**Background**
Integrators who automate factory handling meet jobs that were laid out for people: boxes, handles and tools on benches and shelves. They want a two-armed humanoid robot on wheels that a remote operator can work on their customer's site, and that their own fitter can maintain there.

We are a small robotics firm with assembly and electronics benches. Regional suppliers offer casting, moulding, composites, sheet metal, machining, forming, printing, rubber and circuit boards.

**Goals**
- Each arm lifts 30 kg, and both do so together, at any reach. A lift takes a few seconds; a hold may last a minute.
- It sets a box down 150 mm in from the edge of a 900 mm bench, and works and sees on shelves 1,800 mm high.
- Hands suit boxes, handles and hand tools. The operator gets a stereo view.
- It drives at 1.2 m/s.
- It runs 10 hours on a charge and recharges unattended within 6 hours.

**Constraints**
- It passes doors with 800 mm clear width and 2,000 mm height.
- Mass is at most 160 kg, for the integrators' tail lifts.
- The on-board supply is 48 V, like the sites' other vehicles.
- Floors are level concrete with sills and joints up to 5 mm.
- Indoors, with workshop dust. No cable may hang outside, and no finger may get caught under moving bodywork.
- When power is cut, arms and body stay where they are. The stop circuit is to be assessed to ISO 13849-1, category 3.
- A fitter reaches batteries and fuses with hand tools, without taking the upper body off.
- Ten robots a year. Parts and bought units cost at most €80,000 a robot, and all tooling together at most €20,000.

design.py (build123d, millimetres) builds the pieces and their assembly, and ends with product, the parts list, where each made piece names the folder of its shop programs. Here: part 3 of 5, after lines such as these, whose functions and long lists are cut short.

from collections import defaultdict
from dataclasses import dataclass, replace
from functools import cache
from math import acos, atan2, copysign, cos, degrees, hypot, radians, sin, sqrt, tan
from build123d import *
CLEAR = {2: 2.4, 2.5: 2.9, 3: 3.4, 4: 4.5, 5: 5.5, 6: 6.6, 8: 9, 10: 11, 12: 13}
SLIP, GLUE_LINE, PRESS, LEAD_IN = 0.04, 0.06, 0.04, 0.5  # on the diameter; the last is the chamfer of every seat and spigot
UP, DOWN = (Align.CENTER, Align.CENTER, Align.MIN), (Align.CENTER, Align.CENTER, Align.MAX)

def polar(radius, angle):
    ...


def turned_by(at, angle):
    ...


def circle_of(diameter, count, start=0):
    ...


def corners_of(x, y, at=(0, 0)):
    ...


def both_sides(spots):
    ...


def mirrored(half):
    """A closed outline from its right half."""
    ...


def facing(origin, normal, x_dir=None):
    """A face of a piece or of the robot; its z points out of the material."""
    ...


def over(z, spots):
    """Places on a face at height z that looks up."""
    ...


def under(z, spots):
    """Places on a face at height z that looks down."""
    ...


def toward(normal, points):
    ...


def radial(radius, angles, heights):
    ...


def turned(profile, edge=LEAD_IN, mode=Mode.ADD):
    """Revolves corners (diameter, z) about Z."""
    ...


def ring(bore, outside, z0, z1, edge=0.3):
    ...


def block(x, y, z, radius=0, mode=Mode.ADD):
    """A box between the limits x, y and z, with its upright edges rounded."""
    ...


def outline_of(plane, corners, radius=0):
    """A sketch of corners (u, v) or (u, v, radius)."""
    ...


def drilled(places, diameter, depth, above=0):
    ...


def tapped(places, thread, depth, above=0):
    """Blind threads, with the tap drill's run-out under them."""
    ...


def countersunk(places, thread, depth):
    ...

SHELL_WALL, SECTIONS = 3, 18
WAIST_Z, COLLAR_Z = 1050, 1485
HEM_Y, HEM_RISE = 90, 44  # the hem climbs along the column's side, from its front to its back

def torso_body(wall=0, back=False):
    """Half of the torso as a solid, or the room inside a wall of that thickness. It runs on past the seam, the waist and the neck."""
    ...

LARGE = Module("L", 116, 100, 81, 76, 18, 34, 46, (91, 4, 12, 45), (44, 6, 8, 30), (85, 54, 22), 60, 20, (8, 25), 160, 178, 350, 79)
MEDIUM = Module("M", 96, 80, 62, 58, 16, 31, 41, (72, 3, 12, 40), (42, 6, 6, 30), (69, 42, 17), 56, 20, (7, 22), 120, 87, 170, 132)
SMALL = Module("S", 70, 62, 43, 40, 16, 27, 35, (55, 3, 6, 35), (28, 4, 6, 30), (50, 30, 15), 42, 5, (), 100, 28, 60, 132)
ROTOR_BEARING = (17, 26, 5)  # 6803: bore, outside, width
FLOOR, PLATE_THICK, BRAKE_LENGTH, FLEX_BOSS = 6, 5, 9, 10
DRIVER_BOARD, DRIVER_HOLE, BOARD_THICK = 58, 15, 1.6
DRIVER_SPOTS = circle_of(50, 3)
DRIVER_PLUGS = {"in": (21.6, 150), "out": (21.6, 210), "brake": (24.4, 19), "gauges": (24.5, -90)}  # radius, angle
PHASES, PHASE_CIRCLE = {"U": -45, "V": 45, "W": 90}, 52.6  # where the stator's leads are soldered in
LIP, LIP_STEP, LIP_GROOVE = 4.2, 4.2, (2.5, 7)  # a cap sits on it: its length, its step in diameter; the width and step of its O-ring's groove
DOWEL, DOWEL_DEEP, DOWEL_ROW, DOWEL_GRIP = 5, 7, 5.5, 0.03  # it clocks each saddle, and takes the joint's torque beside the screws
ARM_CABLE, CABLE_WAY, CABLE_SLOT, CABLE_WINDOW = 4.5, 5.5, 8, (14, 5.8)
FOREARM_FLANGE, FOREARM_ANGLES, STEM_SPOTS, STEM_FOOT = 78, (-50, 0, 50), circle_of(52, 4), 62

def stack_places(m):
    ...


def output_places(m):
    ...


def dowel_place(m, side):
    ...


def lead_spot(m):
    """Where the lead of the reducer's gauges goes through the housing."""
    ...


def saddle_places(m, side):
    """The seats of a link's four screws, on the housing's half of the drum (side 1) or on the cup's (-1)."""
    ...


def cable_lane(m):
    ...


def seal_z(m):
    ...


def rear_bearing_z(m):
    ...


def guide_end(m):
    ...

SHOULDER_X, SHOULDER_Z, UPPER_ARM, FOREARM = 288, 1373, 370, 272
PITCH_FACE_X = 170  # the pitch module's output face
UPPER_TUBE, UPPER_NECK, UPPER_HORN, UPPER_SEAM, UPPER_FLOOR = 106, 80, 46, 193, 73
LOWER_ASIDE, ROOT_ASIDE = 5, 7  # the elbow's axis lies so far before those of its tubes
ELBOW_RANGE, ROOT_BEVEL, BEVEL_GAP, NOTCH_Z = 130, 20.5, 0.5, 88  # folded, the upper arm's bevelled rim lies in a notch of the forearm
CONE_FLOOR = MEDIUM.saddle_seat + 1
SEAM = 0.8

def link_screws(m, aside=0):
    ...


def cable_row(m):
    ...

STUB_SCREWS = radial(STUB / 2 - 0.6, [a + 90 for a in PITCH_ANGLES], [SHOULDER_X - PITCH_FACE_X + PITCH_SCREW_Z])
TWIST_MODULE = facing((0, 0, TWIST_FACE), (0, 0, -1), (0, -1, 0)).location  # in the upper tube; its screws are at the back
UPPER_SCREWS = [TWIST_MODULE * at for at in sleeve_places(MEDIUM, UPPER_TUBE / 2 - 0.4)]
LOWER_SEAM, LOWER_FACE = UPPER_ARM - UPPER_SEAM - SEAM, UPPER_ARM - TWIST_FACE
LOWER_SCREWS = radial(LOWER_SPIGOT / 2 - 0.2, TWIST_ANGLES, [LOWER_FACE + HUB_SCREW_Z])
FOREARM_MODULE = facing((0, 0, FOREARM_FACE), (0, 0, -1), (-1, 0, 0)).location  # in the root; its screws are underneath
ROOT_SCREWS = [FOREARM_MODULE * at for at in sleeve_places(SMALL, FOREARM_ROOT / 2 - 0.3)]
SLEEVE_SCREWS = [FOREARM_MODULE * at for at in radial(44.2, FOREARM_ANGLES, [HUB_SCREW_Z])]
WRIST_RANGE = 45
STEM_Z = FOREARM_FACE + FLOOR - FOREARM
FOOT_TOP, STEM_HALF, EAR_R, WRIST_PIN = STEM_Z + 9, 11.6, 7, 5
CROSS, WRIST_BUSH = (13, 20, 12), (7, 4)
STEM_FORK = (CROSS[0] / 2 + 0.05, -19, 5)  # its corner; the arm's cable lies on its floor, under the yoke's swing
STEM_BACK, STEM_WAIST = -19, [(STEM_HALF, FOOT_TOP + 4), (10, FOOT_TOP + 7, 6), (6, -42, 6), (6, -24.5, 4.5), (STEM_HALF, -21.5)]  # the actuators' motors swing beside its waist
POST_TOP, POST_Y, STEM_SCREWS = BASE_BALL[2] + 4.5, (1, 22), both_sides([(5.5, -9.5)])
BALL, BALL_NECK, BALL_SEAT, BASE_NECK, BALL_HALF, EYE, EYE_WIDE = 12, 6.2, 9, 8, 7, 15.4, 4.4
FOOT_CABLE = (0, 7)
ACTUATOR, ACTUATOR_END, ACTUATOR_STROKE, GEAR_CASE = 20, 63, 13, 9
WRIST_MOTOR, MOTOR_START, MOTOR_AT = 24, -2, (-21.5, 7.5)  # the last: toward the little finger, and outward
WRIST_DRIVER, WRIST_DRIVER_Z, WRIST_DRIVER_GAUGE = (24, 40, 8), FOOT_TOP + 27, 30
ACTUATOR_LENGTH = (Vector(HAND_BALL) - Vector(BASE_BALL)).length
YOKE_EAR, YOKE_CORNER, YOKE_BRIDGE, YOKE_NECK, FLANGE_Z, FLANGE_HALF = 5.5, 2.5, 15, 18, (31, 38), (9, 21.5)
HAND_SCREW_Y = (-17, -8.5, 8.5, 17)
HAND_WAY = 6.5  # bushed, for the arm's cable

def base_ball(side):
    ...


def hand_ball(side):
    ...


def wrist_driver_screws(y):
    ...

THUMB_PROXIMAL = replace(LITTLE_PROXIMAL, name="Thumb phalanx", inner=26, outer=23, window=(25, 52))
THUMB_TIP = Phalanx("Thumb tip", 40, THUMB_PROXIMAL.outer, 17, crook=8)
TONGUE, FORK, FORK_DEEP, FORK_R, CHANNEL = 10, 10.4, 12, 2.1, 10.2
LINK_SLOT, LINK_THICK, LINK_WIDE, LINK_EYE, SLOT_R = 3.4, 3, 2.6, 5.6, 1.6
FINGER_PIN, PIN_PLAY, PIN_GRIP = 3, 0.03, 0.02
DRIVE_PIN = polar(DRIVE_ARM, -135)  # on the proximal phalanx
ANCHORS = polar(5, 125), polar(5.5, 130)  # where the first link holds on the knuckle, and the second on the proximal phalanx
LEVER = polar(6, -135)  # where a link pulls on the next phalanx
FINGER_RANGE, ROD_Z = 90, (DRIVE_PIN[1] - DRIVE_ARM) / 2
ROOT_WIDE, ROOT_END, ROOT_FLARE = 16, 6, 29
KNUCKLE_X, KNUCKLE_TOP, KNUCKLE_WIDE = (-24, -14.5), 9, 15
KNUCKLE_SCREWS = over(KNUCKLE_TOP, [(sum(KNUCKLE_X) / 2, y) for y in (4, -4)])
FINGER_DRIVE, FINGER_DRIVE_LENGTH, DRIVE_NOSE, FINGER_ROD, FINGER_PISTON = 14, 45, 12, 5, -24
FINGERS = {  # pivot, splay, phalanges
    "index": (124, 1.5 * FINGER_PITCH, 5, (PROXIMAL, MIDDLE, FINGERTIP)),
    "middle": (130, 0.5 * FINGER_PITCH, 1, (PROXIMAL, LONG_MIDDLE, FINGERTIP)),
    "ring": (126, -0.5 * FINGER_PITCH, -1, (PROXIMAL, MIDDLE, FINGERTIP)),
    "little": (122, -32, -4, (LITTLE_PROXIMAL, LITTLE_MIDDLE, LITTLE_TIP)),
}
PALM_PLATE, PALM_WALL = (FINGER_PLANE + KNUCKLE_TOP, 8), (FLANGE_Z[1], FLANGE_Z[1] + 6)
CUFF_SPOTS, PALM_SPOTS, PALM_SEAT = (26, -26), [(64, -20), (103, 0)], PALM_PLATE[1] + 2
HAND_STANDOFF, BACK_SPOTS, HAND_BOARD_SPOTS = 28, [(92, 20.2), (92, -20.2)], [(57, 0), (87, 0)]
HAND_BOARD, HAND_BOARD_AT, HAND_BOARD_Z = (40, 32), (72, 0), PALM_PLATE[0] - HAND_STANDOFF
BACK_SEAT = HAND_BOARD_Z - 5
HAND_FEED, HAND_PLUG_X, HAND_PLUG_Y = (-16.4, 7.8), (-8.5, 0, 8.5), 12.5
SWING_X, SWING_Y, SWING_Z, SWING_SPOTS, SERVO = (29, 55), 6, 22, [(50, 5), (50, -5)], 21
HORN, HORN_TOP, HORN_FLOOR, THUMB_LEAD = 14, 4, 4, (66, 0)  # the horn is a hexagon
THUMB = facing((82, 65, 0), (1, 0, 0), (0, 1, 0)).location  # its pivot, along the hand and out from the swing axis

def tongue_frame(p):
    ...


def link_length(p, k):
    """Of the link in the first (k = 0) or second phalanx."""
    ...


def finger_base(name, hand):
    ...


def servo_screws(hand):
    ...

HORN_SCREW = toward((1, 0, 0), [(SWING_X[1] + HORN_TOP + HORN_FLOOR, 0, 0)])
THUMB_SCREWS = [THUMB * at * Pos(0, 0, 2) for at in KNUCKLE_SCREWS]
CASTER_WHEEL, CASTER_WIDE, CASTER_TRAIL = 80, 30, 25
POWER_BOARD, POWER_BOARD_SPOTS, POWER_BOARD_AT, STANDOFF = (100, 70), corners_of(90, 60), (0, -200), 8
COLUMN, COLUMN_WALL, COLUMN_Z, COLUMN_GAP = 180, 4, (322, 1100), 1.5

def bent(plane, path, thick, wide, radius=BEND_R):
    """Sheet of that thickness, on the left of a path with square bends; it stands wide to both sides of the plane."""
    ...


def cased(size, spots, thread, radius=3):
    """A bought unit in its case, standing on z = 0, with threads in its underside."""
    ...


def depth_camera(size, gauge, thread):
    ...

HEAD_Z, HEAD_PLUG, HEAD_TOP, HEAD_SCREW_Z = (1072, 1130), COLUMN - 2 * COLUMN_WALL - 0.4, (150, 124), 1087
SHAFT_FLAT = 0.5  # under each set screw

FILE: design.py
@cache
def make_lift_rotor():
    with BuildPart() as rotor:
        turned([(0, -17), (14, -17), (14, 10), (18, 10), (18, 19.9), (0, 19.9)])
        block((-5, 5), (-8, SHAFT_FLAT - 7), (-17, -5), 0, Mode.SUBTRACT)
    return rotor.part


# ---------------------------------------------------------------- sizes: torso
FRAME_Y, FRAME_THICK = HEAD_TOP[1] / 2, 6
FRAME_FACE = FRAME_Y + FRAME_THICK
BLOCK_X, BLOCK_Z = (92, PITCH_FACE_X - LARGE.face), (SHOULDER_Z - LARGE.saddle_seat, SHOULDER_Z + 62)
BLOCK_SCREW_Z = (SHOULDER_Z - 48, SHOULDER_Z + 48)
BLOCK_SCREW_X = (BLOCK_X[0] + 8, BLOCK_X[1] - 8)
FRAME_OUTLINE = [(75, COLUMN_Z[1], 3), (75, 1140, 30), (102, 1215, 30), (BLOCK_X[1] + 2, 1300, 30), (BLOCK_X[1] + 2, BLOCK_Z[1], 8)]
RIBS = {"Lower rib": (1224, 88), "Upper rib": (1412, 62)}  # height, and half the distance of its feet
RIB_HIGH = 14
NECK_PLATE, NECK_PLATE_Z, NECK_PLATE_SPOTS = (232, 2 * FRAME_Y), (BLOCK_Z[1], BLOCK_Z[1] + 6), corners_of(216, 88)
DISPLAY, DISPLAY_Z, DISPLAY_Y, BEZEL, BEZEL_SPOTS = 148, 1320, -117, 153, circle_of(120, 3, 90)
VENTS = [(7, 92, 1193), (7, 80, 1162)]  # from x, to x, height
VENT_HIGH, GRILLE_Z, GRILLE_SPOTS = 17, (1146, 1209), both_sides([(72, 1178)])
SPEAKER_X, FAN, FAN_SPOTS = 34, 40, corners_of(32, 32)[::3]
COMPUTER, COMPUTER_Z, COMPUTER_SPOTS = (120, 130, 38), 1312, corners_of(100, 110)
TORSO_BOARD_Z = 1170
ARM_OPENING = 92
NECKLINE, NECKLINE_DEEP = 220, 18  # an arc in the chest's upper edge
NECKLINE_Z = COLLAR_Z - NECKLINE_DEEP + NECKLINE / 2
BACK_VENTS = [(7, 70, z) for z in (1350, 1325, 1300, 1275)]


def on_front(spots, y=-FRAME_FACE):
    return [facing((x, y, z), (0, -1, 0), (1, 0, 0)).location for x, z in spots]


def on_back(spots, y=FRAME_FACE):
    return [facing((x, y, z), (0, 1, 0), (-1, 0, 0)).location for x, z in spots]


def shifted(spots, z, x=0):
    return [(x + u, z + v) for u, v in spots]


RIB_SPOTS = both_sides([(x, z) for z, x in RIBS.values()])
KEY_WAYS = both_sides([(x + aside, z) for (z, x), aside in zip(RIBS.values(), (-15, 15))])  # a ball-end key reaches the chest shell's screws through them
BLOCK_SPOTS_XZ = both_sides([(x, z) for x in BLOCK_SCREW_X for z in BLOCK_SCREW_Z])
FRAME_FOOT_SPOTS = both_sides([(20, 1116), (60, 1116)])


def frame_holes(front):
    """Diameter: places (x, z). Whole numbers up to 8 are threads."""
    holes = {CLEAR[8]: FRAME_FOOT_SPOTS, CLEAR[6]: BLOCK_SPOTS_XZ}
    if front:
        return {**holes, CLEAR[4]: RIB_SPOTS, 4: [*shifted(BEZEL_SPOTS, DISPLAY_Z), *GRILLE_SPOTS]}
    return {**holes, 4: RIB_SPOTS, CLEAR[4]: shifted(COMPUTER_SPOTS, COMPUTER_Z), 3: shifted(POWER_BOARD_SPOTS, TORSO_BOARD_Z), 12: KEY_WAYS}


def frame_plate(front):
    """Lies flat: its y is the robot's z."""
    extrude(outline_of(Plane.XY, mirrored(FRAME_OUTLINE)), FRAME_THICK)
    for half, z in ((58, (1146, 1235)), (40, (1300, 1365))) if front else ((36, (1150, 1235)), (40, (1270, 1410))):
        block((-half, half), z, (0, FRAME_THICK), 12, Mode.SUBTRACT)
    for diameter, spots in frame_holes(front).items():
        drilled(over(FRAME_THICK, spots), diameter, FRAME_THICK)


@cache
def make_front_plate():
    with BuildPart() as plate:
        frame_plate(True)
    return plate.part


@cache
def make_back_plate():
    with BuildPart() as plate:
        frame_plate(False)
    return plate.part


@cache
def make_shoulder_block():
    """In the pitch module's frame: x points down, z to the torso's middle."""
    z0, z1, low = LARGE.face, LARGE.face + BLOCK_X[1] - BLOCK_X[0], SHOULDER_Z - BLOCK_Z[0]
    with BuildPart() as part:
        block((SHOULDER_Z - BLOCK_Z[1], low), (-FRAME_Y, FRAME_Y), (z0, z1), 2)
        drilled(over(z1, [(0, 0)]), LARGE.drum + 0.02, z1 - z0)
        drilled(saddle_places(LARGE, 1), CLEAR[6], 20)
        drilled([dowel_place(LARGE, 1)], DOWEL + 0.02, 1, above=LARGE.saddle_seat - LARGE.drum / 2)
        for side in (1, -1):
            tapped(toward((0, side, 0), [(SHOULDER_Z - z, side * FRAME_Y, PITCH_FACE_X - x) for x in BLOCK_SCREW_X for z in BLOCK_SCREW_Z]), 6, 12)
        x, y = NECK_PLATE_SPOTS[0]
        tapped(toward((-1, 0, 0), [(SHOULDER_Z - BLOCK_Z[1], side * y, PITCH_FACE_X - x) for side in (1, -1)]), 5, 12)
    return part.part


def hem_line(back):
    """The hem of a shell that faces -y, as corners (y, z)."""
    near, far = (WAIST_Z + HEM_RISE, WAIST_Z) if back else (WAIST_Z, WAIST_Z + HEM_RISE)
    return [(-130, near), (-HEM_Y, near), (-SEAM / 2, (near + far) / 2)]


def torso_shell(outside, room, hem):
    add(outside)
    add(room, mode=Mode.SUBTRACT)
    with BuildSketch(Plane.YZ) as side:
        Polygon(*hem, (-SEAM / 2, COLLAR_Z), (-130, COLLAR_Z), align=None)
        with Locations((0, SHOULDER_Z)):
            Circle(ARM_OPENING / 2, mode=Mode.SUBTRACT)
    extrude(side.sketch.moved(Pos(-250, 0, 0)), 500, mode=Mode.INTERSECT)


def vent_sketch(vents, y):
    with BuildSketch(Plane.XZ.offset(y)) as slots:
        for x0, x1, z in vents:
            with Locations(*both_sides([((x0 + x1) / 2, z)])):
                SlotOverall(x1 - x0, VENT_HIGH)
    return slots.sketch


@cache
def make_chest_shell():
    with BuildPart() as shell:
        torso_shell(torso_body(), torso_body(SHELL_WALL), hem_line(False))
        drilled(on_front([(0, DISPLAY_Z)], -130), BEZEL + 1, 40)
        drilled(on_front([(0, NECKLINE_Z)], -130), NECKLINE, 130)
        extrude(vent_sketch(VENTS, 90), 40, mode=Mode.SUBTRACT)
    return shell.part


@cache
def make_back_shell():
    """Drawn as the chest lies."""
    with BuildPart() as shell:
        torso_shell(torso_body(0, True), torso_body(SHELL_WALL, True), hem_line(True))
        extrude(vent_sketch(BACK_VENTS, 90), 40, mode=Mode.SUBTRACT)
        drilled(on_front(RIB_SPOTS, -130), 9, 45)
    return shell.part


def rib(name):
    """Bonded across the inside of a shell; its two feet stand on a frame plate."""
    z, x = RIBS[name]
    side = mirrored([(x + 8, -130), (x + 8, -FRAME_FACE), (x - 8, -FRAME_FACE), (x - 8, -88), (x - 22, -101)])
    extrude(outline_of(Plane.XY.offset(z - RIB_HIGH / 2), side), RIB_HIGH)
    add(torso_body(SHELL_WALL), mode=Mode.INTERSECT)
    seats = on_front(both_sides([(x, z)]), -FRAME_FACE - 14)
    drilled(seats, 5, 14)
    drilled(seats, 8, 0, above=45)


@cache
def make_lower_rib():
    with BuildPart() as part:
        rib("Lower rib")
    return part.part


@cache
def make_upper_rib():
    with BuildPart() as part:
        rib("Upper rib")
    return part.part


@cache
def make_display_bezel():
    """Its z runs forward from the front plate."""
    high = -DISPLAY_Y - FRAME_FACE
    with BuildPart() as bezel:
        turned([(104, 0), (136, 0), (BEZEL, 16), (BEZEL, high), (DISPLAY + 0.4, high), (DISPLAY + 0.4, high - 3), (DISPLAY - 6, high - 3), (DISPLAY - 6, high - 6), (DISPLAY, high - 10), (DISPLAY, 17), (133, 3), (104, 3)], 0)
        drilled(over(3, BEZEL_SPOTS), CLEAR[4], 3)
    return bezel.part


@cache
def make_display():
    with BuildPart() as display:
        turned([(0, 0.5), (DISPLAY, 0.5), (DISPLAY, -3), (DISPLAY - 8, -3), (DISPLAY - 8, -8), (0, -8)])
        block((-35, 35), (-28, 28), (-16, -8), 3)
    return display.part


GRILLE_DEEP, GRILLE_FACE = 34, 2.4


@cache
def make_grille():
    """A dark louvred panel on two posts behind the chest's slots, with the speaker and a fan at its back. Its z runs forward from the front plate."""
    low, high = GRILLE_Z
    face = mirrored([(88, low, 6), (101, high, 6)])
    with BuildPart() as grille:
        extrude(outline_of(Plane.XY.offset(GRILLE_DEEP - GRILLE_FACE), face), GRILLE_FACE, dir=(0, 0, 1))
        with Locations(*GRILLE_SPOTS):
            Cylinder(6, GRILLE_DEEP - GRILLE_FACE, align=UP)
        drilled(over(GRILLE_DEEP, GRILLE_SPOTS), 8, GRILLE_DEEP - 4)
        drilled(over(4, GRILLE_SPOTS), CLEAR[4], 4)
        middle = sum(GRILLE_Z) / 2
        for x in (SPEAKER_X, -SPEAKER_X):
            for k in range(-3, 4):
                block((x + 4 * k - 0.8, x + 4 * k + 0.8), (middle - 16 + abs(k) * 1.5, middle + 16 - abs(k) * 1.5), (GRILLE_DEEP - 3, GRILLE_DEEP), 0, Mode.SUBTRACT)
            drilled(over(GRILLE_DEEP, shifted(FAN_SPOTS, middle, x)), CLEAR[3], GRILLE_FACE)
    return grille.part


@cache
def make_fan():
    with BuildPart() as fan:
        cased((FAN, FAN, 20), FAN_SPOTS, 3)
        turned([(20, 0), (37, 0), (37, 17), (20, 17)], 0, Mode.SUBTRACT)
        with PolarLocations(14.5, 4):
            Box(6, 12, 30, align=UP, mode=Mode.SUBTRACT)
    return fan.part


@cache
def make_speaker():
    with BuildPart() as speaker:
        cased((FAN, FAN, 6), FAN_SPOTS, 3)
        ring(0, 26, 6, 18)
        turned([(0, 0), (34, 0), (12, 5), (0, 5)], 0, Mode.SUBTRACT)
    return speaker.part


@cache
def make_computer():
    with BuildPart() as computer:
        cased(COMPUTER, COMPUTER_SPOTS, 4, 5)
        for x in range(-48, 49, 12):
            block((x - 4, x + 4), (-COMPUTER[1], COMPUTER[1]), (24, COMPUTER[2]), 0, Mode.SUBTRACT)
    return computer.part


# ---------------------------------------------------------------- sizes: neck
PAN_DRIVE, PAN_Z, PAN_SPOTS, PAN_OUTPUT_SPOTS = 62, (NECK_PLATE_Z[1], 1496), circle_of(50, 4, 45), circle_of(30, 4)
COLLAR_RING, COLLAR_SPOTS = 126, circle_of(92, 3, 90)
NECK, NECK_TOP, NECK_Z = 104, 86, (PAN_Z[1], 1583, 1604)
NECK_SCREWS = radial(NECK / 2 - 0.3, (-90, 30, 150), [NECK_Z[1] - 44])
NECK_PROFILE = [(14, NECK_Z[0]), (NECK, NECK_Z[0]), (NECK, NECK_Z[1] - 2), (NECK - 5, NECK_Z[1] - 2), (NECK - 5, NECK_Z[0] + 4), (14, NECK_Z[0] + 4)]
CROWN_PROFILE = [(NECK - 15, NECK_Z[1] - 50), (NECK - 5 - SLIP, NECK_Z[1] - 50), (NECK - 5 - SLIP, NECK_Z[1] - 2), (NECK, NECK_Z[1] - 2), (NECK, NECK_Z[1]), (NECK_TOP, NECK_Z[1]), (NECK_TOP, NECK_Z[2]), (14, NECK_Z[2]),
                 (14, NECK_Z[2] - 5), (NECK_TOP - 6, NECK_Z[2] - 5), (NECK_TOP - 6, NECK_Z[1] - 4), (NECK - 15, NECK_Z[1] - 4)]
TILT_AT, TILT_RANGE, TILT_POSE = (-25, 1632), (-30, 50), 8
TILT_DRIVE, TILT_X, TILT_SPOTS, TILT_OUTPUT_SPOTS = 46, (-20, 24), circle_of(34, 4, 45), circle_of(22, 4, 45)
TILT_POST_THICK, TILT_POST_Y = 10, (-19, 1)


@cache
def make_neck_plate():
    with BuildPart() as plate:
        block((-NECK_PLATE[0] / 2, NECK_PLATE[0] / 2), (-NECK_PLATE[1] / 2, NECK_PLATE[1] / 2), NECK_PLATE_Z, 6)
        for diameter, spots in ((CLEAR[5], NECK_PLATE_SPOTS), (CLEAR[4], [*PAN_SPOTS, *COLLAR_SPOTS]), (16, [(0, 0)])):
            drilled(over(NECK_PLATE_Z[1], spots), diameter, 6)
    return plate.part


def geared_drive(diameter, length, flange, spots):
    """The case of a hollow neck actuator, standing on z = 0."""
    turned([(12, 0), (diameter, 0), (diameter, length - 3), (flange - 5.9, length - 3), (flange - 5.9, length - 6.95), (flange + 0.1, length - 6.95), (flange + 0.1, length - 12.05), (12, length - 12.05)])
    drilled(under(0, spots), 4, 8)


def geared_output(flange, spots):
    turned([(12, -12), (flange, -12), (flange, -7), (flange - 6, -7), (flange - 6, 0), (12, 0)])
    drilled(over(0, spots), 4, 8)


@cache
def make_pan_drive():
    with BuildPart() as case:
        geared_drive(PAN_DRIVE, PAN_Z[1] - PAN_Z[0], 48, PAN_SPOTS)
    return case.part


@cache
def make_pan_output():
    with BuildPart() as output:
        geared_output(48, PAN_OUTPUT_SPOTS)
    return output.part


@cache
def make_tilt_drive():
    with BuildPart() as case:
        geared_drive(TILT_DRIVE, TILT_X[1] - TILT_X[0], 38, TILT_SPOTS)
    return case.part


@cache
def make_tilt_output():
    with BuildPart() as output:
        geared_output(38, TILT_OUTPUT_SPOTS)
    return output.part


@cache
def make_neck_collar():
    """Closes the shells' opening round the neck; its bib lies behind the neckline."""
    top = NECK_Z[0] - 1
    with BuildPart() as collar:
        block((-52, 52), (-100, -30), (COLLAR_Z - NECKLINE_DEEP - 4, COLLAR_Z - 2))
        add(torso_body(SHELL_WALL + 0.6), mode=Mode.INTERSECT)
        deck = mirrored([(30, -68, 20), (48, -60, 12), (67, 0, 30), (48, 60, 12), (30, 68, 20)])
        extrude(outline_of(Plane.XY.offset(COLLAR_Z - 3), deck), 4, dir=(0, 0, 1))
        turned([(0, NECK_PLATE_Z[1]), (102, NECK_PLATE_Z[1]), (102, COLLAR_Z - 14), (COLLAR_RING - 4, COLLAR_Z - 3), (COLLAR_RING - 4, COLLAR_Z + 1), (COLLAR_RING - 6, top - 2), (COLLAR_RING - 10, top), (0, top)], 0)
        drilled(over(top, [(0, 0)]), 82, 60)
        drilled(under(NECK_PLATE_Z[1], COLLAR_SPOTS), 5, 12)
    return collar.part


@cache
def make_neck_sleeve():
    with BuildPart() as sleeve:
        turned(NECK_PROFILE)
        drilled(over(NECK_Z[0] + 4, PAN_OUTPUT_SPOTS), CLEAR[4], 4)
        countersunk(NECK_SCREWS, 3, 4)
    return sleeve.part


POST_SPOTS = [(TILT_X[0] - TILT_POST_THICK / 2, y) for y in TILT_POST_Y]

@cache
def make_neck_crown():
    with BuildPart() as crown:
        turned(CROWN_PROFILE)
        drilled(NECK_SCREWS, 3, 9)
        drilled(over(NECK_Z[2], POST_SPOTS), CLEAR[4], 5)
    return crown.part


@cache
def make_tilt_post():
    """Its origin is on the tilt axis, its x the robot's y and its y the robot's z."""
    foot = NECK_Z[2] - TILT_AT[1]
    with BuildPart() as post:
        side = [(-2, foot), (33, foot), (33, foot + 12, 6), (20, 23, 20), (-23, 23, 20), (-23, -17, 12), (-2, -23, 4)]
        extrude(outline_of(Plane.XY, side), TILT_POST_THICK, dir=(0, 0, 1))
        drilled(over(TILT_POST_THICK, TILT_SPOTS), CLEAR[4], TILT_POST_THICK)
        drilled(over(TILT_POST_THICK, [(0, 0)]), 12, TILT_POST_THICK)
        tapped(toward((0, -1, 0), [(y - TILT_AT[0], foot, TILT_POST_THICK / 2) for y in TILT_POST_Y]), 4, 8.5)
    return post.part


# ---------------------------------------------------------------- sizes: head, from the tilt axis, as if it looked straight ahead
HEAD_WIDE, HEAD_HIGH, HEAD_MIDDLE, HEAD_Y = 176, 132, 42, (-88, 138)
HEAD_CORNER, FACE_EDGE, NAPE_EDGE, HEAD_WALL, FACE_GAP = 32, 9, 20, 2.4, 0.4
FACE_SEAM, HEAD_SEAM = -55, (8, 76)  # the slanted seam's height at the face and at the back
EYE_X, EYE_Z, EYE_WINDOW, BROW, BROW_Z, PANE = 43, 25, 31, (124, 25), 80, 2
NECK_SLOT = (110, (-73, 106))
BAR_THICK, ARM_BEND_R, BAR_SPOTS = 3, 3, both_sides([(73, 54), (70, -2)])
DEPTH_CAMERA, CAMERA_SPOTS = (124, 26, 29), both_sides([(11, 0)])
NAPE_SPOTS = both_sides([(36, 64)])
HEAD_ARM_PATH = [(TILT_X[1] - 40, FACE_SEAM + BAR_THICK), (TILT_X[1] + BAR_THICK, FACE_SEAM + BAR_THICK), (TILT_X[1] + BAR_THICK, 20)]
HEAD_ARM_SPOTS = [(TILT_X[1] - 30, 14), (TILT_X[1] - 14, 14), (TILT_X[1] - 22, 40)]


@cache
def head_body(wall=0):
    with BuildPart() as body:
        with BuildSketch(Plane.XZ.offset(-HEAD_Y[0] - wall)):
            with Locations((0, HEAD_MIDDLE)):
                RectangleRounded(HEAD_WIDE - 2 * wall, HEAD_HIGH - 2 * wall, HEAD_CORNER - wall)
        extrude(amount=HEAD_Y[0] - HEAD_Y[1] + 2 * wall)
        fillet(body.faces().sort_by(Axis.Y)[0].edges(), FACE_EDGE - wall)
        fillet(body.faces().sort_by(Axis.Y)[-1].edges(), NAPE_EDGE - wall)
    return body.part


def head_skin(corners):
    """The part of the head's wall that lies within corners (y, z), less the opening that the neck swings in."""
    add(head_body())
    add(head_body(HEAD_WALL), mode=Mode.SUBTRACT)
    extrude(outline_of(Plane.YZ, corners), HEAD_WIDE, both=True, mode=Mode.INTERSECT)
    block((-NECK_SLOT[0] / 2, NECK_SLOT[0] / 2), NECK_SLOT[1], (-40, 0), 36, Mode.SUBTRACT)


def seam_line(shift):
    slope = (HEAD_SEAM[1] - HEAD_SEAM[0]) / (HEAD_Y[1] - FACE_SEAM)
    return [(y, HEAD_SEAM[0] + shift + slope * (y - FACE_SEAM)) for y in (FACE_SEAM + FACE_GAP, 150)]


def pane_sketch(brow, more=0):
    with BuildSketch() as pane:
        SlotOverall(BROW[0] + more, BROW[1] + more) if brow else Circle((EYE_WINDOW + more) / 2)
    return pane.sketch


PANES = [(True, (0, BROW_Z)), (False, (EYE_X, EYE_Z)), (False, (-EYE_X, EYE_Z))]


@cache
def make_face_shell():
    with BuildPart() as face:
        head_skin([(-100, -40), (FACE_SEAM, -40), (FACE_SEAM, 120), (-100, 120)])
        for brow, spot in PANES:
            at = on_front([spot], HEAD_Y[0] + HEAD_WALL + 1)[0]
            extrude(at * pane_sketch(brow, 4), 1.2)
            extrude(at * Pos(0, 0, HEAD_WALL + 1 - PANE - 0.2) * pane_sketch(brow, 0.2), 4, mode=Mode.SUBTRACT)
            extrude(at * pane_sketch(brow, -3), 4, mode=Mode.SUBTRACT)
        with Locations(*on_back(BAR_SPOTS, FACE_SEAM)):
            Cylinder(4, FACE_SEAM - HEAD_Y[0] - 1.5, align=DOWN)
        drilled(on_back(BAR_SPOTS, FACE_SEAM), 4, 10)
    return face.part


def lugs(spots):
    """They lie behind the stereo bar, and share its screws."""
    y = FACE_SEAM + BAR_THICK
    for x, z in spots:
        block(sorted((x - 5 * (1 if x > 0 else -1), (HEAD_WIDE / 2) * (1 if x > 0 else -1))), (y, y + 4), (z - 5, z + 5))
    add(head_body(), mode=Mode.INTERSECT)
    drilled(on_back(spots, y + 4), CLEAR[3], 4)


@cache
def make_head_shell():
    inner = HEAD_Y[1] - HEAD_WALL
    with BuildPart() as shell:
        head_skin([*seam_line(0.15), (150, 120), (FACE_SEAM + FACE_GAP, 120)])
        for x, z in NAPE_SPOTS:
            block((x - 5, x + 5), (inner - 11, inner), (z - 5, 84))
            block((x - 5, x + 5), (inner - 1, inner + 1), (HEAD_SEAM[1] + 1, 84))
        lugs(BAR_SPOTS[:2])
        drilled(on_back(NAPE_SPOTS, inner), 4, 9)
    return shell.part


@cache
def make_head_cover():
    with BuildPart() as cover:
        head_skin([*seam_line(-0.15), (150, -40), (FACE_SEAM + FACE_GAP, -40)])
        lugs(BAR_SPOTS[2:])
        countersunk(on_back(NAPE_SPOTS, HEAD_Y[1]), 3, HEAD_WALL)
        drilled(on_back(BAR_SPOTS[2:], HEAD_Y[1] + 1), 7, 25)
    return cover.part


@cache
def make_brow_pane():
    with BuildPart() as pane:
        extrude(pane_sketch(True), PANE)
    return pane.part


@cache
def make_eye_pane():
    with BuildPart() as pane:
        extrude(pane_sketch(False), PANE)
    return pane.part


def camera_screws():
    return [(x + u, EYE_Z + v) for x in (EYE_X, -EYE_X) for u, v in CAMERA_SPOTS]


DEPTH_SPOTS = both_sides([(47.5, BROW_Z)])
BAR_HOLES = {CLEAR[3]: BAR_SPOTS, CLEAR[2.5]: camera_screws(), CLEAR[4]: DEPTH_SPOTS, 4: HEAD_ARM_SPOTS, 10: [(EYE_X, EYE_Z), (-EYE_X, EYE_Z), (0, BROW_Z)]}


@cache
def make_stereo_bar():
    """Lies flat: its y is the head's z."""
    with BuildPart() as bar:
        extrude(outline_of(Plane.XY, mirrored([(50, 7), (62, -8), (77, -8), (80, 7), (80, 62), (62, 92)]), 3), BAR_THICK)
        for diameter, spots in BAR_HOLES.items():
            drilled(over(BAR_THICK, spots), diameter, BAR_THICK)
    return bar.part


@cache
def make_head_arm():
    with BuildPart() as arm:
        bent(Plane.XY, HEAD_ARM_PATH, BAR_THICK, 200, ARM_BEND_R)
        side = [(-60, 7), (-42, 7), (-6, -19, 14), (19, -19, 14), (19, 16, 14), (-42, 47), (-60, 47)]
        extrude(outline_of(Plane.YZ, side), 60, both=True, mode=Mode.INTERSECT)
        drilled(toward((1, 0, 0), [(TILT_X[1] + BAR_THICK, y, z) for y, z in TILT_OUTPUT_SPOTS]), CLEAR[4], BAR_THICK)
        drilled(toward((1, 0, 0), [(TILT_X[1] + BAR_THICK, 0, 0)]), 10, BAR_THICK)
        drilled(on_back(HEAD_ARM_SPOTS, FACE_SEAM + 2 * BAR_THICK), CLEAR[4], BAR_THICK)
    return arm.part


@cache
def make_depth_camera():
    with BuildPart() as camera:
        depth_camera(DEPTH_CAMERA, 95, 4)
    return camera.part


@cache
def make_eye_camera():
    with BuildPart() as camera:
        cased((30, 30, 12), CAMERA_SPOTS, 2.5)
        turned([(0, 12), (16, 12), (16, 20), (24, 22), (24, 29), (18, 29), (12, 27), (0, 28)])
    return camera.part


# ---------------------------------------------------------------- putting it together
places, bodies = defaultdict(list), defaultdict(list, base=[])
joints, drives, couples, loops, joins, stops, springs, cables, tools = ([] for _ in range(9))
shoulder_plugs = {}
X, Y, Z = Vector(1, 0, 0), Vector(0, 1, 0), Vector(0, 0, 1)
HERE = Location()


def point(frame, *local):
    return [round(v, 3) for v in (frame * Pos(*local)).position]


def way(frame, local):
    """A direction, kept exact: the pins and the slot of a finger's linkage have to be square to each other."""
    return [round(v, 12) for v in (Pos(-frame.position) * frame * Pos(Vector(local).normalized())).position]


def moves(*legs):
    """A way in of several straight legs (frame, direction, length), from the place outward."""
    return [[round(length * v, 3) for v in way(at, axis)] for at, axis, length in legs]


class Bench:
    """Pieces that are built up together in one frame, in the order in which they go in."""

    def __init__(self, name, frame=HERE, body="base"):
        self.name, self.frame, self.body, self.steps = name, frame, body, []

    def copy(self, piece, at=HERE, body=None):
        places[piece].append(self.frame * at)
        name = f"{piece}-{len(places[piece])}"
        bodies[body or self.body].append(name)
        return name

    def step(self, copies, source, **more):
        straight = {} if "path" in more else {"from": way(self.frame, source), "travel": 400}
        self.steps.append({"put": list(copies), **({**straight, **more} if self.steps else {})})

    def put(self, piece, at=HERE, source=Z, body=None, **more):
        name = self.copy(piece, at, body)
        self.step([name], source, **more)
        return name

    def fit(self, piece, spots, body=None, source=Z, **more):
        """Screws, pins and the like: each comes in along its own axis."""
        names, by_way = [self.copy(piece, at, body) for at in spots], defaultdict(list)
        for name, at in zip(names, spots):
            by_way[tuple(way(at, source))].append(name)
        for direction, some in by_way.items():
            self.step(some, direction, **more)
        return names

    def mount(self, other, source, **more):
        self.steps.append({"group": other.name, "steps": other.steps})
        first = len(self.steps) == 1
        self.steps.append({"put": ["@" + other.name], **({} if first else {"from": way(self.frame, source), "travel": 400, **more})})


def join(kind, first, *others):
    joins.extend([first, other, kind] for other in others)


def joint(name, on, moves, frame, axis, limits=None, pose=0, kind="hinge", **more):
    """limits are counted from the joint's own zero, which lies pose short of the place in which it is drawn."""
    span = {"range": [round(v - pose, 2) for v in limits]} if limits else {}
    joints.append({"name": name, "type": kind, "on": on, "moves": moves, "at": point(frame, 0, 0, 0), "axis": way(frame, axis), **span, **more})


def drive(name, by, rated, peak, speed, brake=False, **more):
    drives.append({"joint": name, "by": by, "rated": rated, "peak": peak, "speed": speed, "brake": brake, **more})


def cable(diameter, *through, finish="black rubber"):
    """through: body, frame, place and, if it matters, direction."""
    cables.append({"d": diameter, "finish": finish, "through": [[body, point(frame, *at), *[way(frame, d) for d in heading]] for body, frame, at, *heading in through]})


def lay_module_leads(m, body, frame):
    """The stator's phases and the lead of the reducer's gauges come up through the notch; the brake's lead comes round the board's edge."""
    at = lambda radius, angle, z: (body, frame, (*polar(radius, angle), z))
    lane, top, edge = max(m.stator[0], 60) / 2 + 0.3, m.board_z + BOARD_THICK, DRIVER_BOARD / 2 + 1.3
    notch = lambda angle: [at(m.stator[0] / 2 - 1, angle, m.stator_z + m.stator[2]), at(lane, angle, m.seat + 3), at(lane, angle, m.seat + 8)]
    round_to = lambda angle, z: [at(lane, turn, z) for turn in range(0, angle, 25 if angle > 0 else -25)[1:]]
    for angle in PHASES.values():
        cable(2.2, *notch(angle / 22), *round_to(angle, m.seat + 12.5), at(PHASE_CIRCLE / 2, angle, m.board_z), finish="red rubber")
    radius, angle = DRIVER_PLUGS["gauges"]
    # The winding's thermistor shares the gauges' lead from the stator on
    cable(1.5, at(*lead_spot(m), m.face), at(*lead_spot(m), m.seat), *notch(-4)[1:], *round_to(angle, m.seat + 14), at(edge, angle + 8, top), at(radius + 3, angle + 3, top + 4.5), at(radius, angle, top + 5))
    radius, angle = DRIVER_PLUGS["brake"]
    cable(1.5, at(m.brake / 2, angle, m.seat + 11), at(edge, angle, m.board_z - 1), at(edge - 1, angle, top + 3.5), at(radius, angle, top + 5))


def build_module(name, m, housing_piece, output_piece, fixed, turning, frame, output_frame, limits, pose, sense, proximal):
    """One joint module. The housing is on the body fixed and the output on turning; proximal is the one nearer the torso."""
    size, rotor = m.name, f"{name} rotor"
    bench, out = Bench(f"{name} module", frame, fixed), frame.inverse() * output_frame
    case = bench.put(housing_piece)
    stator = bench.put(f"Stator {size}")
    spindle = Bench(f"{name} spindle", frame, rotor)
    shaft = spindle.put(f"Rotor shaft {size}")
    magnets = spindle.put(f"Magnet ring {size}")
    for z, source in ((m.stator_z - ROTOR_BEARING[2], -Z), (rear_bearing_z(m), Z)):
        inner = spindle.copy("Rotor bearing inner", Pos(0, 0, z))
        outer = spindle.copy("Rotor bearing outer", Pos(0, 0, z), fixed)
        spindle.step([inner, outer], source)
        join("press", shaft, inner)
    bench.mount(spindle, Z)
    join("press", bench.put(f"Rear plate {size}"), outer)
    disc = bench.copy(f"Brake disc {size}", body=rotor)
    bench.step([bench.copy(f"Brake {size}"), disc], Z)
    bench.fit("Screw M3x12", over(m.seat + PLATE_THICK + 2, m.plate_spots))
    code = bench.put("Motor code ring", Pos(0, 0, m.board_z - 2.8), body=rotor)
    generator, flexspline = bench.copy(f"Wave generator {size}", body=rotor), bench.copy(f"Flexspline {size}", out, turning)
    bench.step([bench.copy(f"Circular spline {size}"), flexspline, generator], -Z)
    collar = Bench(f"{name} spacer", frame, fixed)
    collar.put(f"Spacer {size}")
    collar.put(f"Seal {size}", Pos(0, 0, seal_z(m)), -Z)
    bench.mount(collar, -Z)
    bench.step([bench.copy(f"Output bearing outer {size}"), bench.copy(f"Output bearing inner {size}", out, turning)], -Z)
    bench.fit(f"Screw M{m.stack[1]}x{m.stack[3]}", stack_places(m))
    output = bench.put(output_piece, out, -Z, turning)
    bench.fit(f"Screw M{m.output[1]}x{m.output[3]}", [out * at for at in output_places(m)], turning)
    tube = bench.put(f"Guide tube {size}", out, -Z, turning)
    bench.put("Driver board", Pos(0, 0, m.board_z))
    bench.fit("Screw M2.5x6", over(m.board_z + BOARD_THICK, DRIVER_SPOTS))
    absolute = bench.put("Output code ring", Pos(0, 0, guide_end(m) - 2), body=turning)
    join("glue", case, stator)
    join("glue", shaft, magnets, code)
    join("press", shaft, generator, disc)
    join("glue", tube, output, absolute)
    joint(name, proximal, turning if proximal == fixed else fixed, frame * Pos(0, 0, m.face if "Cup" in output_piece.title() else 9), Z * sense, limits, pose)
    joint(rotor, fixed, rotor, frame * Pos(0, 0, m.stator_z), Z * sense)
    couples.append({"follows": rotor, "drive": name, "ratio": -m.ratio if proximal == fixed else m.ratio, "between": [generator, flexspline], "unit": True})
    drive(name, [stator, magnets], m.rated, m.peak, m.speed, True)
    lay_module_leads(m, fixed, frame)
    bench.case, bench.output = case, output
    return bench


def housing_under(link_frame, m):
    return link_frame * facing((0, -m.face, 0), Y, Z).location


def cup_under(link_frame, m):
    return link_frame * facing((0, m.face, 0), -Y, Z).location


def close_drum(bench, module, m, output_frame, output_body):
    for at, body in ((module.frame * Pos(0, 0, m.seat + m.tail), module.body), (output_frame * Pos(0, 0, -FLOOR) * Rot(180, 0, 0), output_body)):
        # The ring is no seal; it holds the cap by friction
        join("press", *bench.fit(f"Cap ring {m.name}", [at * Pos(0, 0, LIP_GROOVE[0] / 2)], body), *bench.fit(f"Cap {m.name}", [at], body))


def fit_dowel(bench, drum, at, body):
    join("press", drum, *bench.fit(f"Pin {DOWEL}x{2 * DOWEL_DEEP}", [at * Pos(0, 0, -DOWEL_DEEP)], body))


def fit_link(bench, piece, frame, body, m, drum, aside=0):
    """A link goes onto the dowel in its half of the drum, and is screwed on from inside."""
    fit_dowel(bench, drum, frame * Pos(0, DOWEL_ROW, m.drum / 2), body)
    bench.put(piece, frame * Pos(-aside, 0, 0), way(frame, Z), body)
    bench.fit("Screw M6x20", [frame * at for at in link_screws(m)], body)


def following(p, k, bend):
    """How far the link in phalanx p, the finger's first (k = 0) or second, bends the next, and the link's own slant, when p is bent so far."""
    (x, z), lever = turned_by(ANCHORS[k], -bend), hypot(*LEVER)
    span = hypot(x - p.length, z)
    angle = degrees(atan2(z, x - p.length) + acos((span**2 + lever**2 - link_length(p, k) ** 2) / (2 * span * lever))) - 225
    tip = turned_by(LEVER, angle)
    return angle, degrees(atan2(tip[1] - z, p.length + tip[0] - x))


def build_finger(name, base, body, bend, phalanges):
    """A knuckle with its drive, and the phalanges that crossed links bend with the first."""
    *linked, tip = phalanges
    parts = [f"{name} {part}" for part in (*("proximal", "middle")[: len(linked)], "tip")]
    bends, frames, slants, most = [bend], [HERE, Rot(0, -bend, 0)], [], [FINGER_RANGE]
    for k, p in enumerate(linked):
        angle, slant = following(p, k, bends[-1])
        frames.append(frames[-1] * Pos(p.length, 0, 0) * Rot(0, -angle, 0))
        bends.append(angle), slants.append(slant), most.append(following(p, k, most[-1])[0])
    bench, owners = Bench(name, base, body), [body, *parts]

    def pin(length, frame, at, owner):
        return bench.fit(f"Pin {FINGER_PIN}x{length}", [frame * Pos(at[0], -length / 2, at[1]) * Rot(-90, 0, 0)], owner)[0]

    held = bench.put(tip.name, frames[-1] * tongue_frame(tip).inverse(), body=parts[-1])
    anchor_pin = None
    for k, p in reversed(list(enumerate(linked))):
        start = frames[k] * Pos(k * linked[0].length + ANCHORS[k][0], 0, ANCHORS[k][1])
        along = Location(start.position, frames[k + 1].orientation) * Rot(0, -slants[k], 0)
        back, link_body = -Vector(way(along, X)), f"{name} link {k + 1}"
        bench.put(p.link, along * Pos(0, LINK_THICK / 2, 0) * Rot(90, 0, 0), back, link_body)
        join("press", held, pin(TONGUE, frames[k + 2], LEVER, parts[k + 1]))
        held = bench.put(p.name, frames[k + 1], body=parts[k], path=moves((base * along, -X, link_length(p, k) / 2), (base * frames[k + 1], -X, 60)))
        join("press", held, pin(2 * int(p.outer / 2), frames[k + 2], (0, 0), parts[k]))
        if anchor_pin:
            join("press", held, pin(14, anchor_pin, (0, 0), parts[k]))
        anchor_pin = start
        joint(parts[k + 1], parts[k], parts[k + 1], base * frames[k + 2], -Y, (0, most[k + 1]), bends[k + 1])
        joint(link_body, owners[k], link_body, base * start, -Y)
        loops.append({"between": [link_body, parts[k + 1]], "at": point(base * frames[k + 2], LEVER[0], 0, LEVER[1]), "axis": way(base, Y)})
    root, nose = Bench(f"{name} root", base, body), facing((KNUCKLE_X[0], 0, ROD_Z), X, Z).location
    knuckle, (x, z), rod_body = root.put("Knuckle"), turned_by(DRIVE_PIN, bend), f"{name} rod"
    case, rod = root.copy("Finger drive", nose), root.copy("Finger rod", nose * Pos(0, 0, x - DRIVE_PIN[0]), rod_body)
    root.step([case, rod], -X)
    bench.mount(root, -X)
    join("press", held, pin(ROOT_WIDE, HERE, (0, 0), parts[0]), pin(ROOT_WIDE, frames[1], DRIVE_PIN, parts[0]))
    join("press", knuckle, pin(TONGUE, HERE, ANCHORS[0], body))
    joint(name, body, parts[0], base, -Y, (0, FINGER_RANGE), bend)
    joint(rod_body, body, rod_body, base * nose, Z, (0, -2 * DRIVE_PIN[0]), x - DRIVE_PIN[0], "slide")
    loops.append({"between": [rod_body, parts[0]], "type": "slot", "at": point(base, x, 0, z), "axis": way(base, Y), "along": way(base, Z)})
    drive(name, [case, rod], 1.2, 2.6, 90)  # half closed; 0.7 of that at either end
    return bench


def build_hand(bench, side, hand, frame, bends, swing):
    """Builds the hand on the wrist's flange, on the bench of its forearm."""
    body, thumb_body, flip = f"{side} hand", f"{side} thumb base", lambda spots: [(x, hand * y) for x, y in spots]
    palm = Bench(f"{side} palm", frame, body)
    join("press", palm.put(f"{side.title()} palm frame"), *palm.fit(f"Cable bush {HAND_WAY}x5", [*toward(X, [(PALM_WALL[1], 0, 0)]), *over(PALM_PLATE[1], [THUMB_LEAD])], travel=12))
    servo, horn_frame = palm.copy("Thumb servo", Pos(0, hand * SWING_Y, 0)), Pos(0, hand * SWING_Y, SWING_Z) * Rot(90 - hand * (90 - swing), 0, 0)
    horn = palm.copy("Thumb horn", horn_frame * facing((SWING_X[1], 0, 0), X, Z).location, thumb_body)
    palm.step([servo, horn], Z)
    palm.fit("Flat screw M3x10", servo_screws(hand))
    palm.put("Cuff", source=-X)
    palm.fit("Tapping screw 2.2x13", toward(X, [(PALM_WALL[1], y, -2) for y in CUFF_SPOTS]))
    bench.mount(palm, way(frame, X))
    world = lambda spots: [frame * at for at in spots]
    bench.fit("Screw M4x12", world(toward(X, [(PALM_WALL[1], y, 0) for y in HAND_SCREW_Y])), body)
    bench.fit("Hand standoff", world(under(PALM_PLATE[0], [*HAND_BOARD_SPOTS, *BACK_SPOTS])), body)
    for (name, (*_, phalanges)), bend in zip(FINGERS.items(), bends):
        base = frame * finger_base(name, hand)
        bench.mount(build_finger(f"{side} {name}", base, body, bend, phalanges), way(base, -Z))
        bench.fit("Flat screw M3x10", [base * at * Pos(0, 0, 4) for at in KNUCKLE_SCREWS], body)
    bench.fit("Hand board", world(under(HAND_BOARD_Z, [HAND_BOARD_AT])), body)
    bench.fit("Screw M2.5x6", world(under(HAND_BOARD_Z - BOARD_THICK, HAND_BOARD_SPOTS)), body)
    bench.put(f"{side.title()} palm", frame, way(frame, Z), body)
    bench.fit("Flat screw M3x6", world(over(PALM_SEAT, flip(PALM_SPOTS))), body)
    thumb = frame * horn_frame
    bench.put("Thumb base", thumb, body=thumb_body, path=moves((frame, X, HORN_TOP), (frame, Z, 80)))
    bench.put("Flat screw M4x12", thumb * HORN_SCREW[0], body=thumb_body, path=moves((thumb, X, 20), (thumb, Y, 100)))  # down the drive's pocket
    bench.mount(build_finger(f"{side} thumb", thumb * THUMB, thumb_body, bends[4], (THUMB_PROXIMAL, THUMB_TIP)), way(thumb * THUMB, X))
    bench.fit("Flat screw M3x8", [thumb * at for at in THUMB_SCREWS], thumb_body, travel=25)
    bench.put(f"{side.title()} hand back", frame, way(frame, -Z), body)
    bench.fit("Flat screw M2.5x10", world(under(BACK_SEAT, BACK_SPOTS)), body)
    joint(f"{side} thumb swing", body, thumb_body, frame * Pos(SWING_X[1] - 4, hand * SWING_Y, SWING_Z), X * hand, (0, 90), swing)
    drive(f"{side} thumb swing", [servo, horn], 1.2, 3, 90)

    def inside(*points):
        return [(body, frame, (x, hand * y, z)) for x, y, z in points]

    def from_plug(k, edge):
        """From a plug on the board's thumb (1) or little-finger edge (-1), along that edge to its wrist end."""
        x, z = HAND_BOARD_AT[0] + HAND_PLUG_X[k], HAND_BOARD_Z - BOARD_THICK - 1.5
        return inside((x, edge * HAND_PLUG_Y, z), (x - 3, edge * 18, z + 0.5), (54, edge * 18, z + 2), (50, edge * 18, z + 6))

    for name, plug in zip(FINGERS, ((1, 1), (2, 1), (2, -1), (1, -1))):
        tail = finger_base(name, hand) * Pos(KNUCKLE_X[0] - FINGER_DRIVE_LENGTH, 0, ROD_Z + 6)
        cable(1.5, *from_plug(*plug), (body, frame * tail, (-3, 0, -1)), (body, frame * tail, (0, 0, 0), X))
    cable(1.5, *from_plug(0, -1), *inside((47, -28, -6), (47, -29.5, 6), (46.5, -22, 14), (46, SWING_Y - SERVO / 2, SWING_Z - 2)))
    tail = thumb * THUMB * Pos(KNUCKLE_X[0] - FINGER_DRIVE_LENGTH, 0, THUMB_LEAD[0] - THUMB.position.X)
    cable(1.5, *from_plug(0, 1), *inside((55, 7, -19), (60, 2.4, -16), (64, 0, -10), (*THUMB_LEAD, 0), (*THUMB_LEAD, PALM_SEAT)), (thumb_body, tail, (0, 0, 0)))
    tools.append({"on": f"{side.title()} palm frame-1", "at": point(frame, 100, 0, 20), "payload_kg": 30})


def build_wrist(bench, side, stem_frame, nod, wave):
    """A cross joint between forearm and hand, worked by two actuators: together they nod the hand, against each other they wave it."""
    stem_body, cross_body, hand_body = f"{side} forearm", f"{side} wrist cross", f"{side} hand"
    cross_frame = stem_frame * Rot(-nod, 0, 0)
    yoke_frame = cross_frame * Rot(0, wave, 0)
    stem = Bench(f"{side} wrist stem", stem_frame, stem_body)
    join("press", stem.put("Wrist foot"), stem.put("Cable bush 7x18", Pos(*FOOT_CABLE, POST_TOP)))
    join("press", stem.put("Wrist stem"), *stem.fit("Wrist bush", [facing((k * STEM_FORK[0], 0, 0), k * X).location for k in (1, -1)]))
    stem.fit("Flat screw M4x12", under(STEM_Z + 5, STEM_SCREWS))
    bench.mount(stem, way(stem_frame, Z))
    bench.fit("Screw M4x16", [stem_frame * at for at in over(FOOT_TOP, STEM_SPOTS)], stem_body)
    bench.fit("Wrist driver", [stem_frame * at for at in on_front([(0, WRIST_DRIVER_Z)], STEM_BACK)], stem_body)
    bench.fit("Screw M2.5x12", [stem_frame * at for at in wrist_driver_screws(STEM_BACK - WRIST_DRIVER[2])], stem_body)
    cross = bench.put("Wrist cross", cross_frame, way(stem_frame, Z), cross_body)
    join("press", cross, *bench.fit("Pin 5x20", [cross_frame * facing((-10, 0, 0), X).location], cross_body))
    yoke = Bench(f"{side} wrist yoke", yoke_frame, hand_body)
    join("press", yoke.put("Wrist yoke"), *yoke.fit("Wrist bush", [facing((0, k * (CROSS[1] / 2 + 0.05), 0), k * Y).location for k in (1, -1)]), *yoke.fit(f"Cable bush {HAND_WAY}x22", under(YOKE_BRIDGE, [(0, 0)])))
    bench.mount(yoke, way(yoke_frame, Z))
    join("press", cross, *bench.fit("Pin 5x12", [cross_frame * at for at in (facing((0, 2.6, 0), Y).location, facing((0, -2.6, 0), -Y).location)], cross_body))
    units = []
    for k, label in ((1, "first"), (-1, "second")):
        foot, head = stem_frame * base_ball(k), yoke_frame * hand_ball(k)
        line, name = head.position - foot.position, f"{side} {label} wrist actuator"
        square = lambda origin, ball: facing(origin, line, Vector(way(ball, Z)).cross(line).normalized()).location
        case, rod = bench.copy(f"{label.title()} wrist actuator", square(foot.position, foot), name), bench.copy("Wrist rod", square(head.position, head), f"{name} rod")
        bench.step([case, rod, bench.copy("Base ball", foot, stem_body), bench.copy("Rod ball", head, hand_body)], way(stem_frame, (k, 0.3, 0)))
        bench.fit("Screw M4x20", [foot * Pos(0, 0, BALL_HALF)], stem_body)
        bench.fit("Screw M4x20", [head * Pos(0, 0, BALL_HALF)], hand_body)
        joint(name, stem_body, name, square(foot.position, foot), Z, (-8, 8), kind="ball")
        joint(f"{name} rod", name, f"{name} rod", square(foot.position, foot) * Pos(0, 0, 45), Z, (-ACTUATOR_STROKE, ACTUATOR_STROKE), line.length - ACTUATOR_LENGTH, "slide")
        loops.append({"between": [f"{name} rod", hand_body], "type": "ball", "at": point(head, 0, 0, 0), "axis": way(head, Z)})
        units.append([case, rod])
        port = Vector(k * WRIST_DRIVER[0] / 2, STEM_BACK - WRIST_DRIVER[2] / 2, WRIST_DRIVER_Z)
        cable(2.5, (stem_body, stem_frame, port), (stem_body, stem_frame, port + (k * 7, 0, -5)), (name, square(foot.position, foot), (k * (WRIST_MOTOR / 2 - MOTOR_AT[0]), MOTOR_AT[1], MOTOR_START + 5)))
    joint(f"{side} wrist pitch", stem_body, cross_body, stem_frame, -X, (-WRIST_RANGE, WRIST_RANGE), nod)
    joint(f"{side} wrist yaw", cross_body, hand_body, cross_frame, Y, (-WRIST_RANGE, WRIST_RANGE), wave)
    # The ratings hold for a straight wrist and fall to 0.7 of that at 45; the sum of pitch and yaw stays within 50
    drive(f"{side} wrist pitch", units[0], 17, 34, 206, True, **{"with": f"{side} wrist yaw"})
    drive(f"{side} wrist yaw", units[1], 17, 34, 206, True, **{"with": f"{side} wrist pitch"})
    return yoke_frame


# Shoulder pitch, roll, twist inward, elbow, forearm twist inward, wrist pitch, wrist yaw; the fingers' bends; the thumb's swing.
POSES = {"left": ((2.5, 13.5, 26, 68, 14, 3, -7), (4, 7, 10, 19, 51), 2), "right": ((-3.5, 11.5, 5, 70.5, -22, 2.5, 7), (7, 6, 6, 6, 26), 4)}

def build_arm(side):
    """Returns the pitch module, which goes into the torso, and the arm that is hung on it."""
    s, ((pitch, roll, twist, elbow, turn, nod, wave), bends, swing) = (1 if side == "left" else -1), POSES[side]
    stub_body, upper, lower, root_body, fore = (f"{side} {name}" for name in ("shoulder", "upper arm", "lower arm", "elbow", "forearm"))
    shoulder = Pos(s * SHOULDER_X, 0, SHOULDER_Z) * Rot(-pitch, 0, 0)
    stub = shoulder * facing((0, 0, 0), -s * X, s * Z).location
    tube = shoulder * Rot(0, -s * roll, 0) * Rot(180, 0, 0)
    bend = tube * Rot(0, 0, s * twist) * Pos(0, 0, UPPER_ARM)
    lower_tube = bend * facing((0, 0, 0), -Z, Y).location
    lower_saddle, root_saddle = lower_tube * Pos(LOWER_ASIDE, 0, 0), bend * Pos(0, LOWER_ASIDE, 0) * Rot(-elbow, 0, 0) * Rot(0, 0, 90)
    root = root_saddle * Pos(-ROOT_ASIDE, 0, 0)
    sleeve = root * Rot(0, 0, s * turn)
    pitch_frame = facing((s * PITCH_FACE_X, 0, SHOULDER_Z), -s * X, -Z).location
    pitch_output = Pos(0, 0, SHOULDER_Z) * Rot(-pitch, 0, 0) * facing((s * PITCH_FACE_X, 0, 0), -s * X, Y).location
    twist_output = lower_tube * Pos(0, 0, LOWER_FACE)
    pitch_module = build_module(f"{side} shoulder pitch", LARGE, "Shoulder housing", "Pitch hub", "torso", stub_body, pitch_frame, pitch_output, (-170, 170), pitch, s, "torso")
    roll_module = build_module(f"{side} shoulder roll", LARGE, "Shoulder housing", "Shoulder cup", stub_body, upper, housing_under(stub, LARGE), cup_under(tube, LARGE), (-10, 150), roll, -s, stub_body)
    twist_module = build_module(f"{side} arm twist", MEDIUM, "Twist housing", "Twist hub", upper, lower, tube * TWIST_MODULE, twist_output, (-150, 150), twist, -s, upper)
    elbow_module = build_module(f"{side} elbow", MEDIUM, "Elbow housing", "Elbow cup", root_body, lower, housing_under(root_saddle, MEDIUM), cup_under(lower_saddle, MEDIUM), (0, ELBOW_RANGE), elbow, 1, lower)
    turn_module = build_module(f"{side} forearm twist", SMALL, "Forearm housing", "Forearm hub", root_body, fore, root * FOREARM_MODULE, sleeve * FOREARM_MODULE, (-150, 150), turn, -s, root_body)

    hanging = Bench(f"{side} lower arm")
    hanging.mount(elbow_module, Z)
    fit_link(hanging, "Lower tube", lower_saddle, lower, MEDIUM, elbow_module.output, LOWER_ASIDE)
    fit_link(hanging, "Forearm root", root_saddle, root_body, MEDIUM, elbow_module.case, ROOT_ASIDE)
    close_drum(hanging, elbow_module, MEDIUM, cup_under(lower_saddle, MEDIUM), lower)
    hanging.mount(twist_module, way(lower_tube, Z))
    hanging.fit("Flat screw M5x10", [lower_tube * at for at in LOWER_SCREWS], lower)
    hanging.mount(turn_module, way(root, Z))
    hanging.fit("Flat screw M4x16", [root * at for at in ROOT_SCREWS], root_body)
    wrist = sleeve * Pos(0, 0, FOREARM) * Rot(0, 0, -90)
    yoke = build_wrist(hanging, side, wrist, nod, s * wave)
    shell = Bench(f"{side} forearm tube", HERE, fore)
    join("glue", shell.put("Forearm tube", sleeve), shell.put("Wrist guard", wrist, way(wrist, Z)))
    hanging.mount(shell, way(wrist, Z))
    hanging.fit("Flat screw M4x10", [sleeve * at for at in SLEEVE_SCREWS], fore)
    hand_frame = yoke * facing((0, 0, 0), -s * X, Z).location
    build_hand(hanging, side, s, hand_frame, bends, swing)

    arm = Bench(f"{side} arm")
    arm.mount(roll_module, Z)
    fit_link(arm, "Shoulder stub", stub, stub_body, LARGE, roll_module.case)
    fit_link(arm, "Upper tube", tube, upper, LARGE, roll_module.output)
    close_drum(arm, roll_module, LARGE, cup_under(tube, LARGE), upper)
    arm.mount(hanging, way(tube, Z))
    arm.fit("Flat screw M5x12", [tube * at for at in UPPER_SCREWS], upper)
    arm.screws = [stub * at for at in STUB_SCREWS]

    def into_housing(body, link, m):
        frame, radius = housing_under(link, m), m.stator[0] / 2
        return [(body, link, (0, cable_row(m), m.saddle_seat + 8)), (body, frame, (m.drum / 2 + 2, 0, m.face + 16)), (body, frame, (radius + 5.5, 0, m.seat - 4)), (body, frame, (radius + 3, 0, m.seat + 8)), (body, frame, (radius + 1, 0, m.board_z + 2))]

    def out_of_cup(body, link, m):
        frame, lane = cup_under(link, m), cable_lane(m)
        return [(body, frame, (0, 0, -FLOOR + 1), -Z), (body, frame, (9, 0, -FLOOR - 4.5)), (body, frame, (lane - 12, 0, -FLOOR - 4.5)), (body, frame, (lane, 0, 3), Z), (body, frame, (lane, 0, m.face - 27), Z),
                (body, frame, (m.drum / 2 + 4, 0, m.face - 15)), (body, link, (0, cable_row(m), m.saddle_seat + 8))]

    def over_board(module, m, radius, angle):
        return module.body, module.frame, (*polar(radius, angle), m.board_z + BOARD_THICK + 4)

    def into_tube(module, m):
        return [over_board(module, m, *DRIVER_PLUGS["out"]), (module.body, module.frame, (*polar(8, DRIVER_PLUGS["out"][1]), guide_end(m) + 4.5)), (module.body, module.frame, (0, 0, guide_end(m) - 4), -Z)]

    def plug(module, m):
        return [over_board(module, m, *spot) for spot in ((19, 20), (14, 65), (15, 112), DRIVER_PLUGS["in"])]

    cable(ARM_CABLE, *into_tube(pitch_module, LARGE), (stub_body, pitch_output, (0, 0, -FLOOR - 6), -Z), *into_housing(stub_body, stub, LARGE), *plug(roll_module, LARGE))
    cable(ARM_CABLE, *into_tube(roll_module, LARGE), *out_of_cup(upper, tube, LARGE)[:-1], (upper, tube, (-2, cable_row(LARGE) - 2, UPPER_FLOOR)), plug(twist_module, MEDIUM)[-1])
    cable(ARM_CABLE, *into_tube(twist_module, MEDIUM), (lower, twist_output, (0, 0, -FLOOR - 20), -Z), *[p[:3] for p in out_of_cup(lower, lower_saddle, MEDIUM)[::-1]], *[p[:3] for p in into_tube(elbow_module, MEDIUM)[::-1]])
    cable(ARM_CABLE, *plug(elbow_module, MEDIUM)[::-1], *into_housing(root_body, root_saddle, MEDIUM)[:0:-1], (root_body, root_saddle, (2, cable_row(MEDIUM) - 1, CONE_FLOOR)), plug(turn_module, SMALL)[-1])
    hand_body, driver_y, over_floor = f"{side} hand", STEM_BACK - WRIST_DRIVER[2] / 2, STEM_FORK[1] + CABLE_WAY / 2
    into_driver = lambda x: [(fore, wrist, at) for at in ((x, -21.5, -22), (x, driver_y, -40), (x, driver_y, WRIST_DRIVER_Z + WRIST_DRIVER[1] / 2))]
    cable(ARM_CABLE, *into_tube(turn_module, SMALL), (fore, wrist, (0, 0, STEM_Z - 5), Z), (fore, wrist, (*FOOT_CABLE, FOOT_TOP - 4), Z), (fore, wrist, (*FOOT_CABLE, POST_TOP + 1), Z), (fore, wrist, (0, 6.5, -28), Z), (fore, wrist, (0, 2.5, over_floor - 0.5)), (fore, wrist, (0, -7, over_floor), -Y), (fore, wrist, (0, -17, over_floor)), *into_driver(-2.5))
    cable(ARM_CABLE, *into_driver(2.5)[::-1], (fore, wrist, (13, -16, -8)), (hand_body, yoke, (14, -7, 7)), (hand_body, yoke, (0, 0, YOKE_BRIDGE - 3)), (hand_body, yoke, (0, 0, 22), Z), (hand_body, yoke, (0, 0, PALM_WALL[1] + 2), Z),
          *[(hand_body, hand_frame, at) for at in ((51, -4, -9), (48.5, -7, HAND_BOARD_Z + 2), (HAND_BOARD_AT[0] + HAND_FEED[0] - 2, -HAND_FEED[1], HAND_BOARD_Z - BOARD_THICK - 1.5))])
    shoulder_plugs[side] = point(pitch_module.frame, *plug(pitch_module, LARGE)[-1][2])
    return pitch_module, arm


def build_caster(number, x, y, trail):
    swivel, rolling = f"caster {number} swivel", f"caster {number} wheel"
    bench = Bench(f"caster {number}", Pos(x, y, 0) * Rot(0, 0, trail))
    axle = Pos(CASTER_TRAIL, 0, CASTER_WHEEL / 2) * Rot(90, 0, 0)
    bench.step([bench.copy("Caster stem"), bench.copy("Caster fork", body=swivel), bench.copy("Caster wheel", axle, rolling), bench.copy("Caster tyre", axle, rolling)], Z)
    joint(swivel, "base", swivel, bench.frame * Pos(0, 0, 90), Z)
    joint(rolling, swivel, rolling, bench.frame * axle, Z)
    return bench
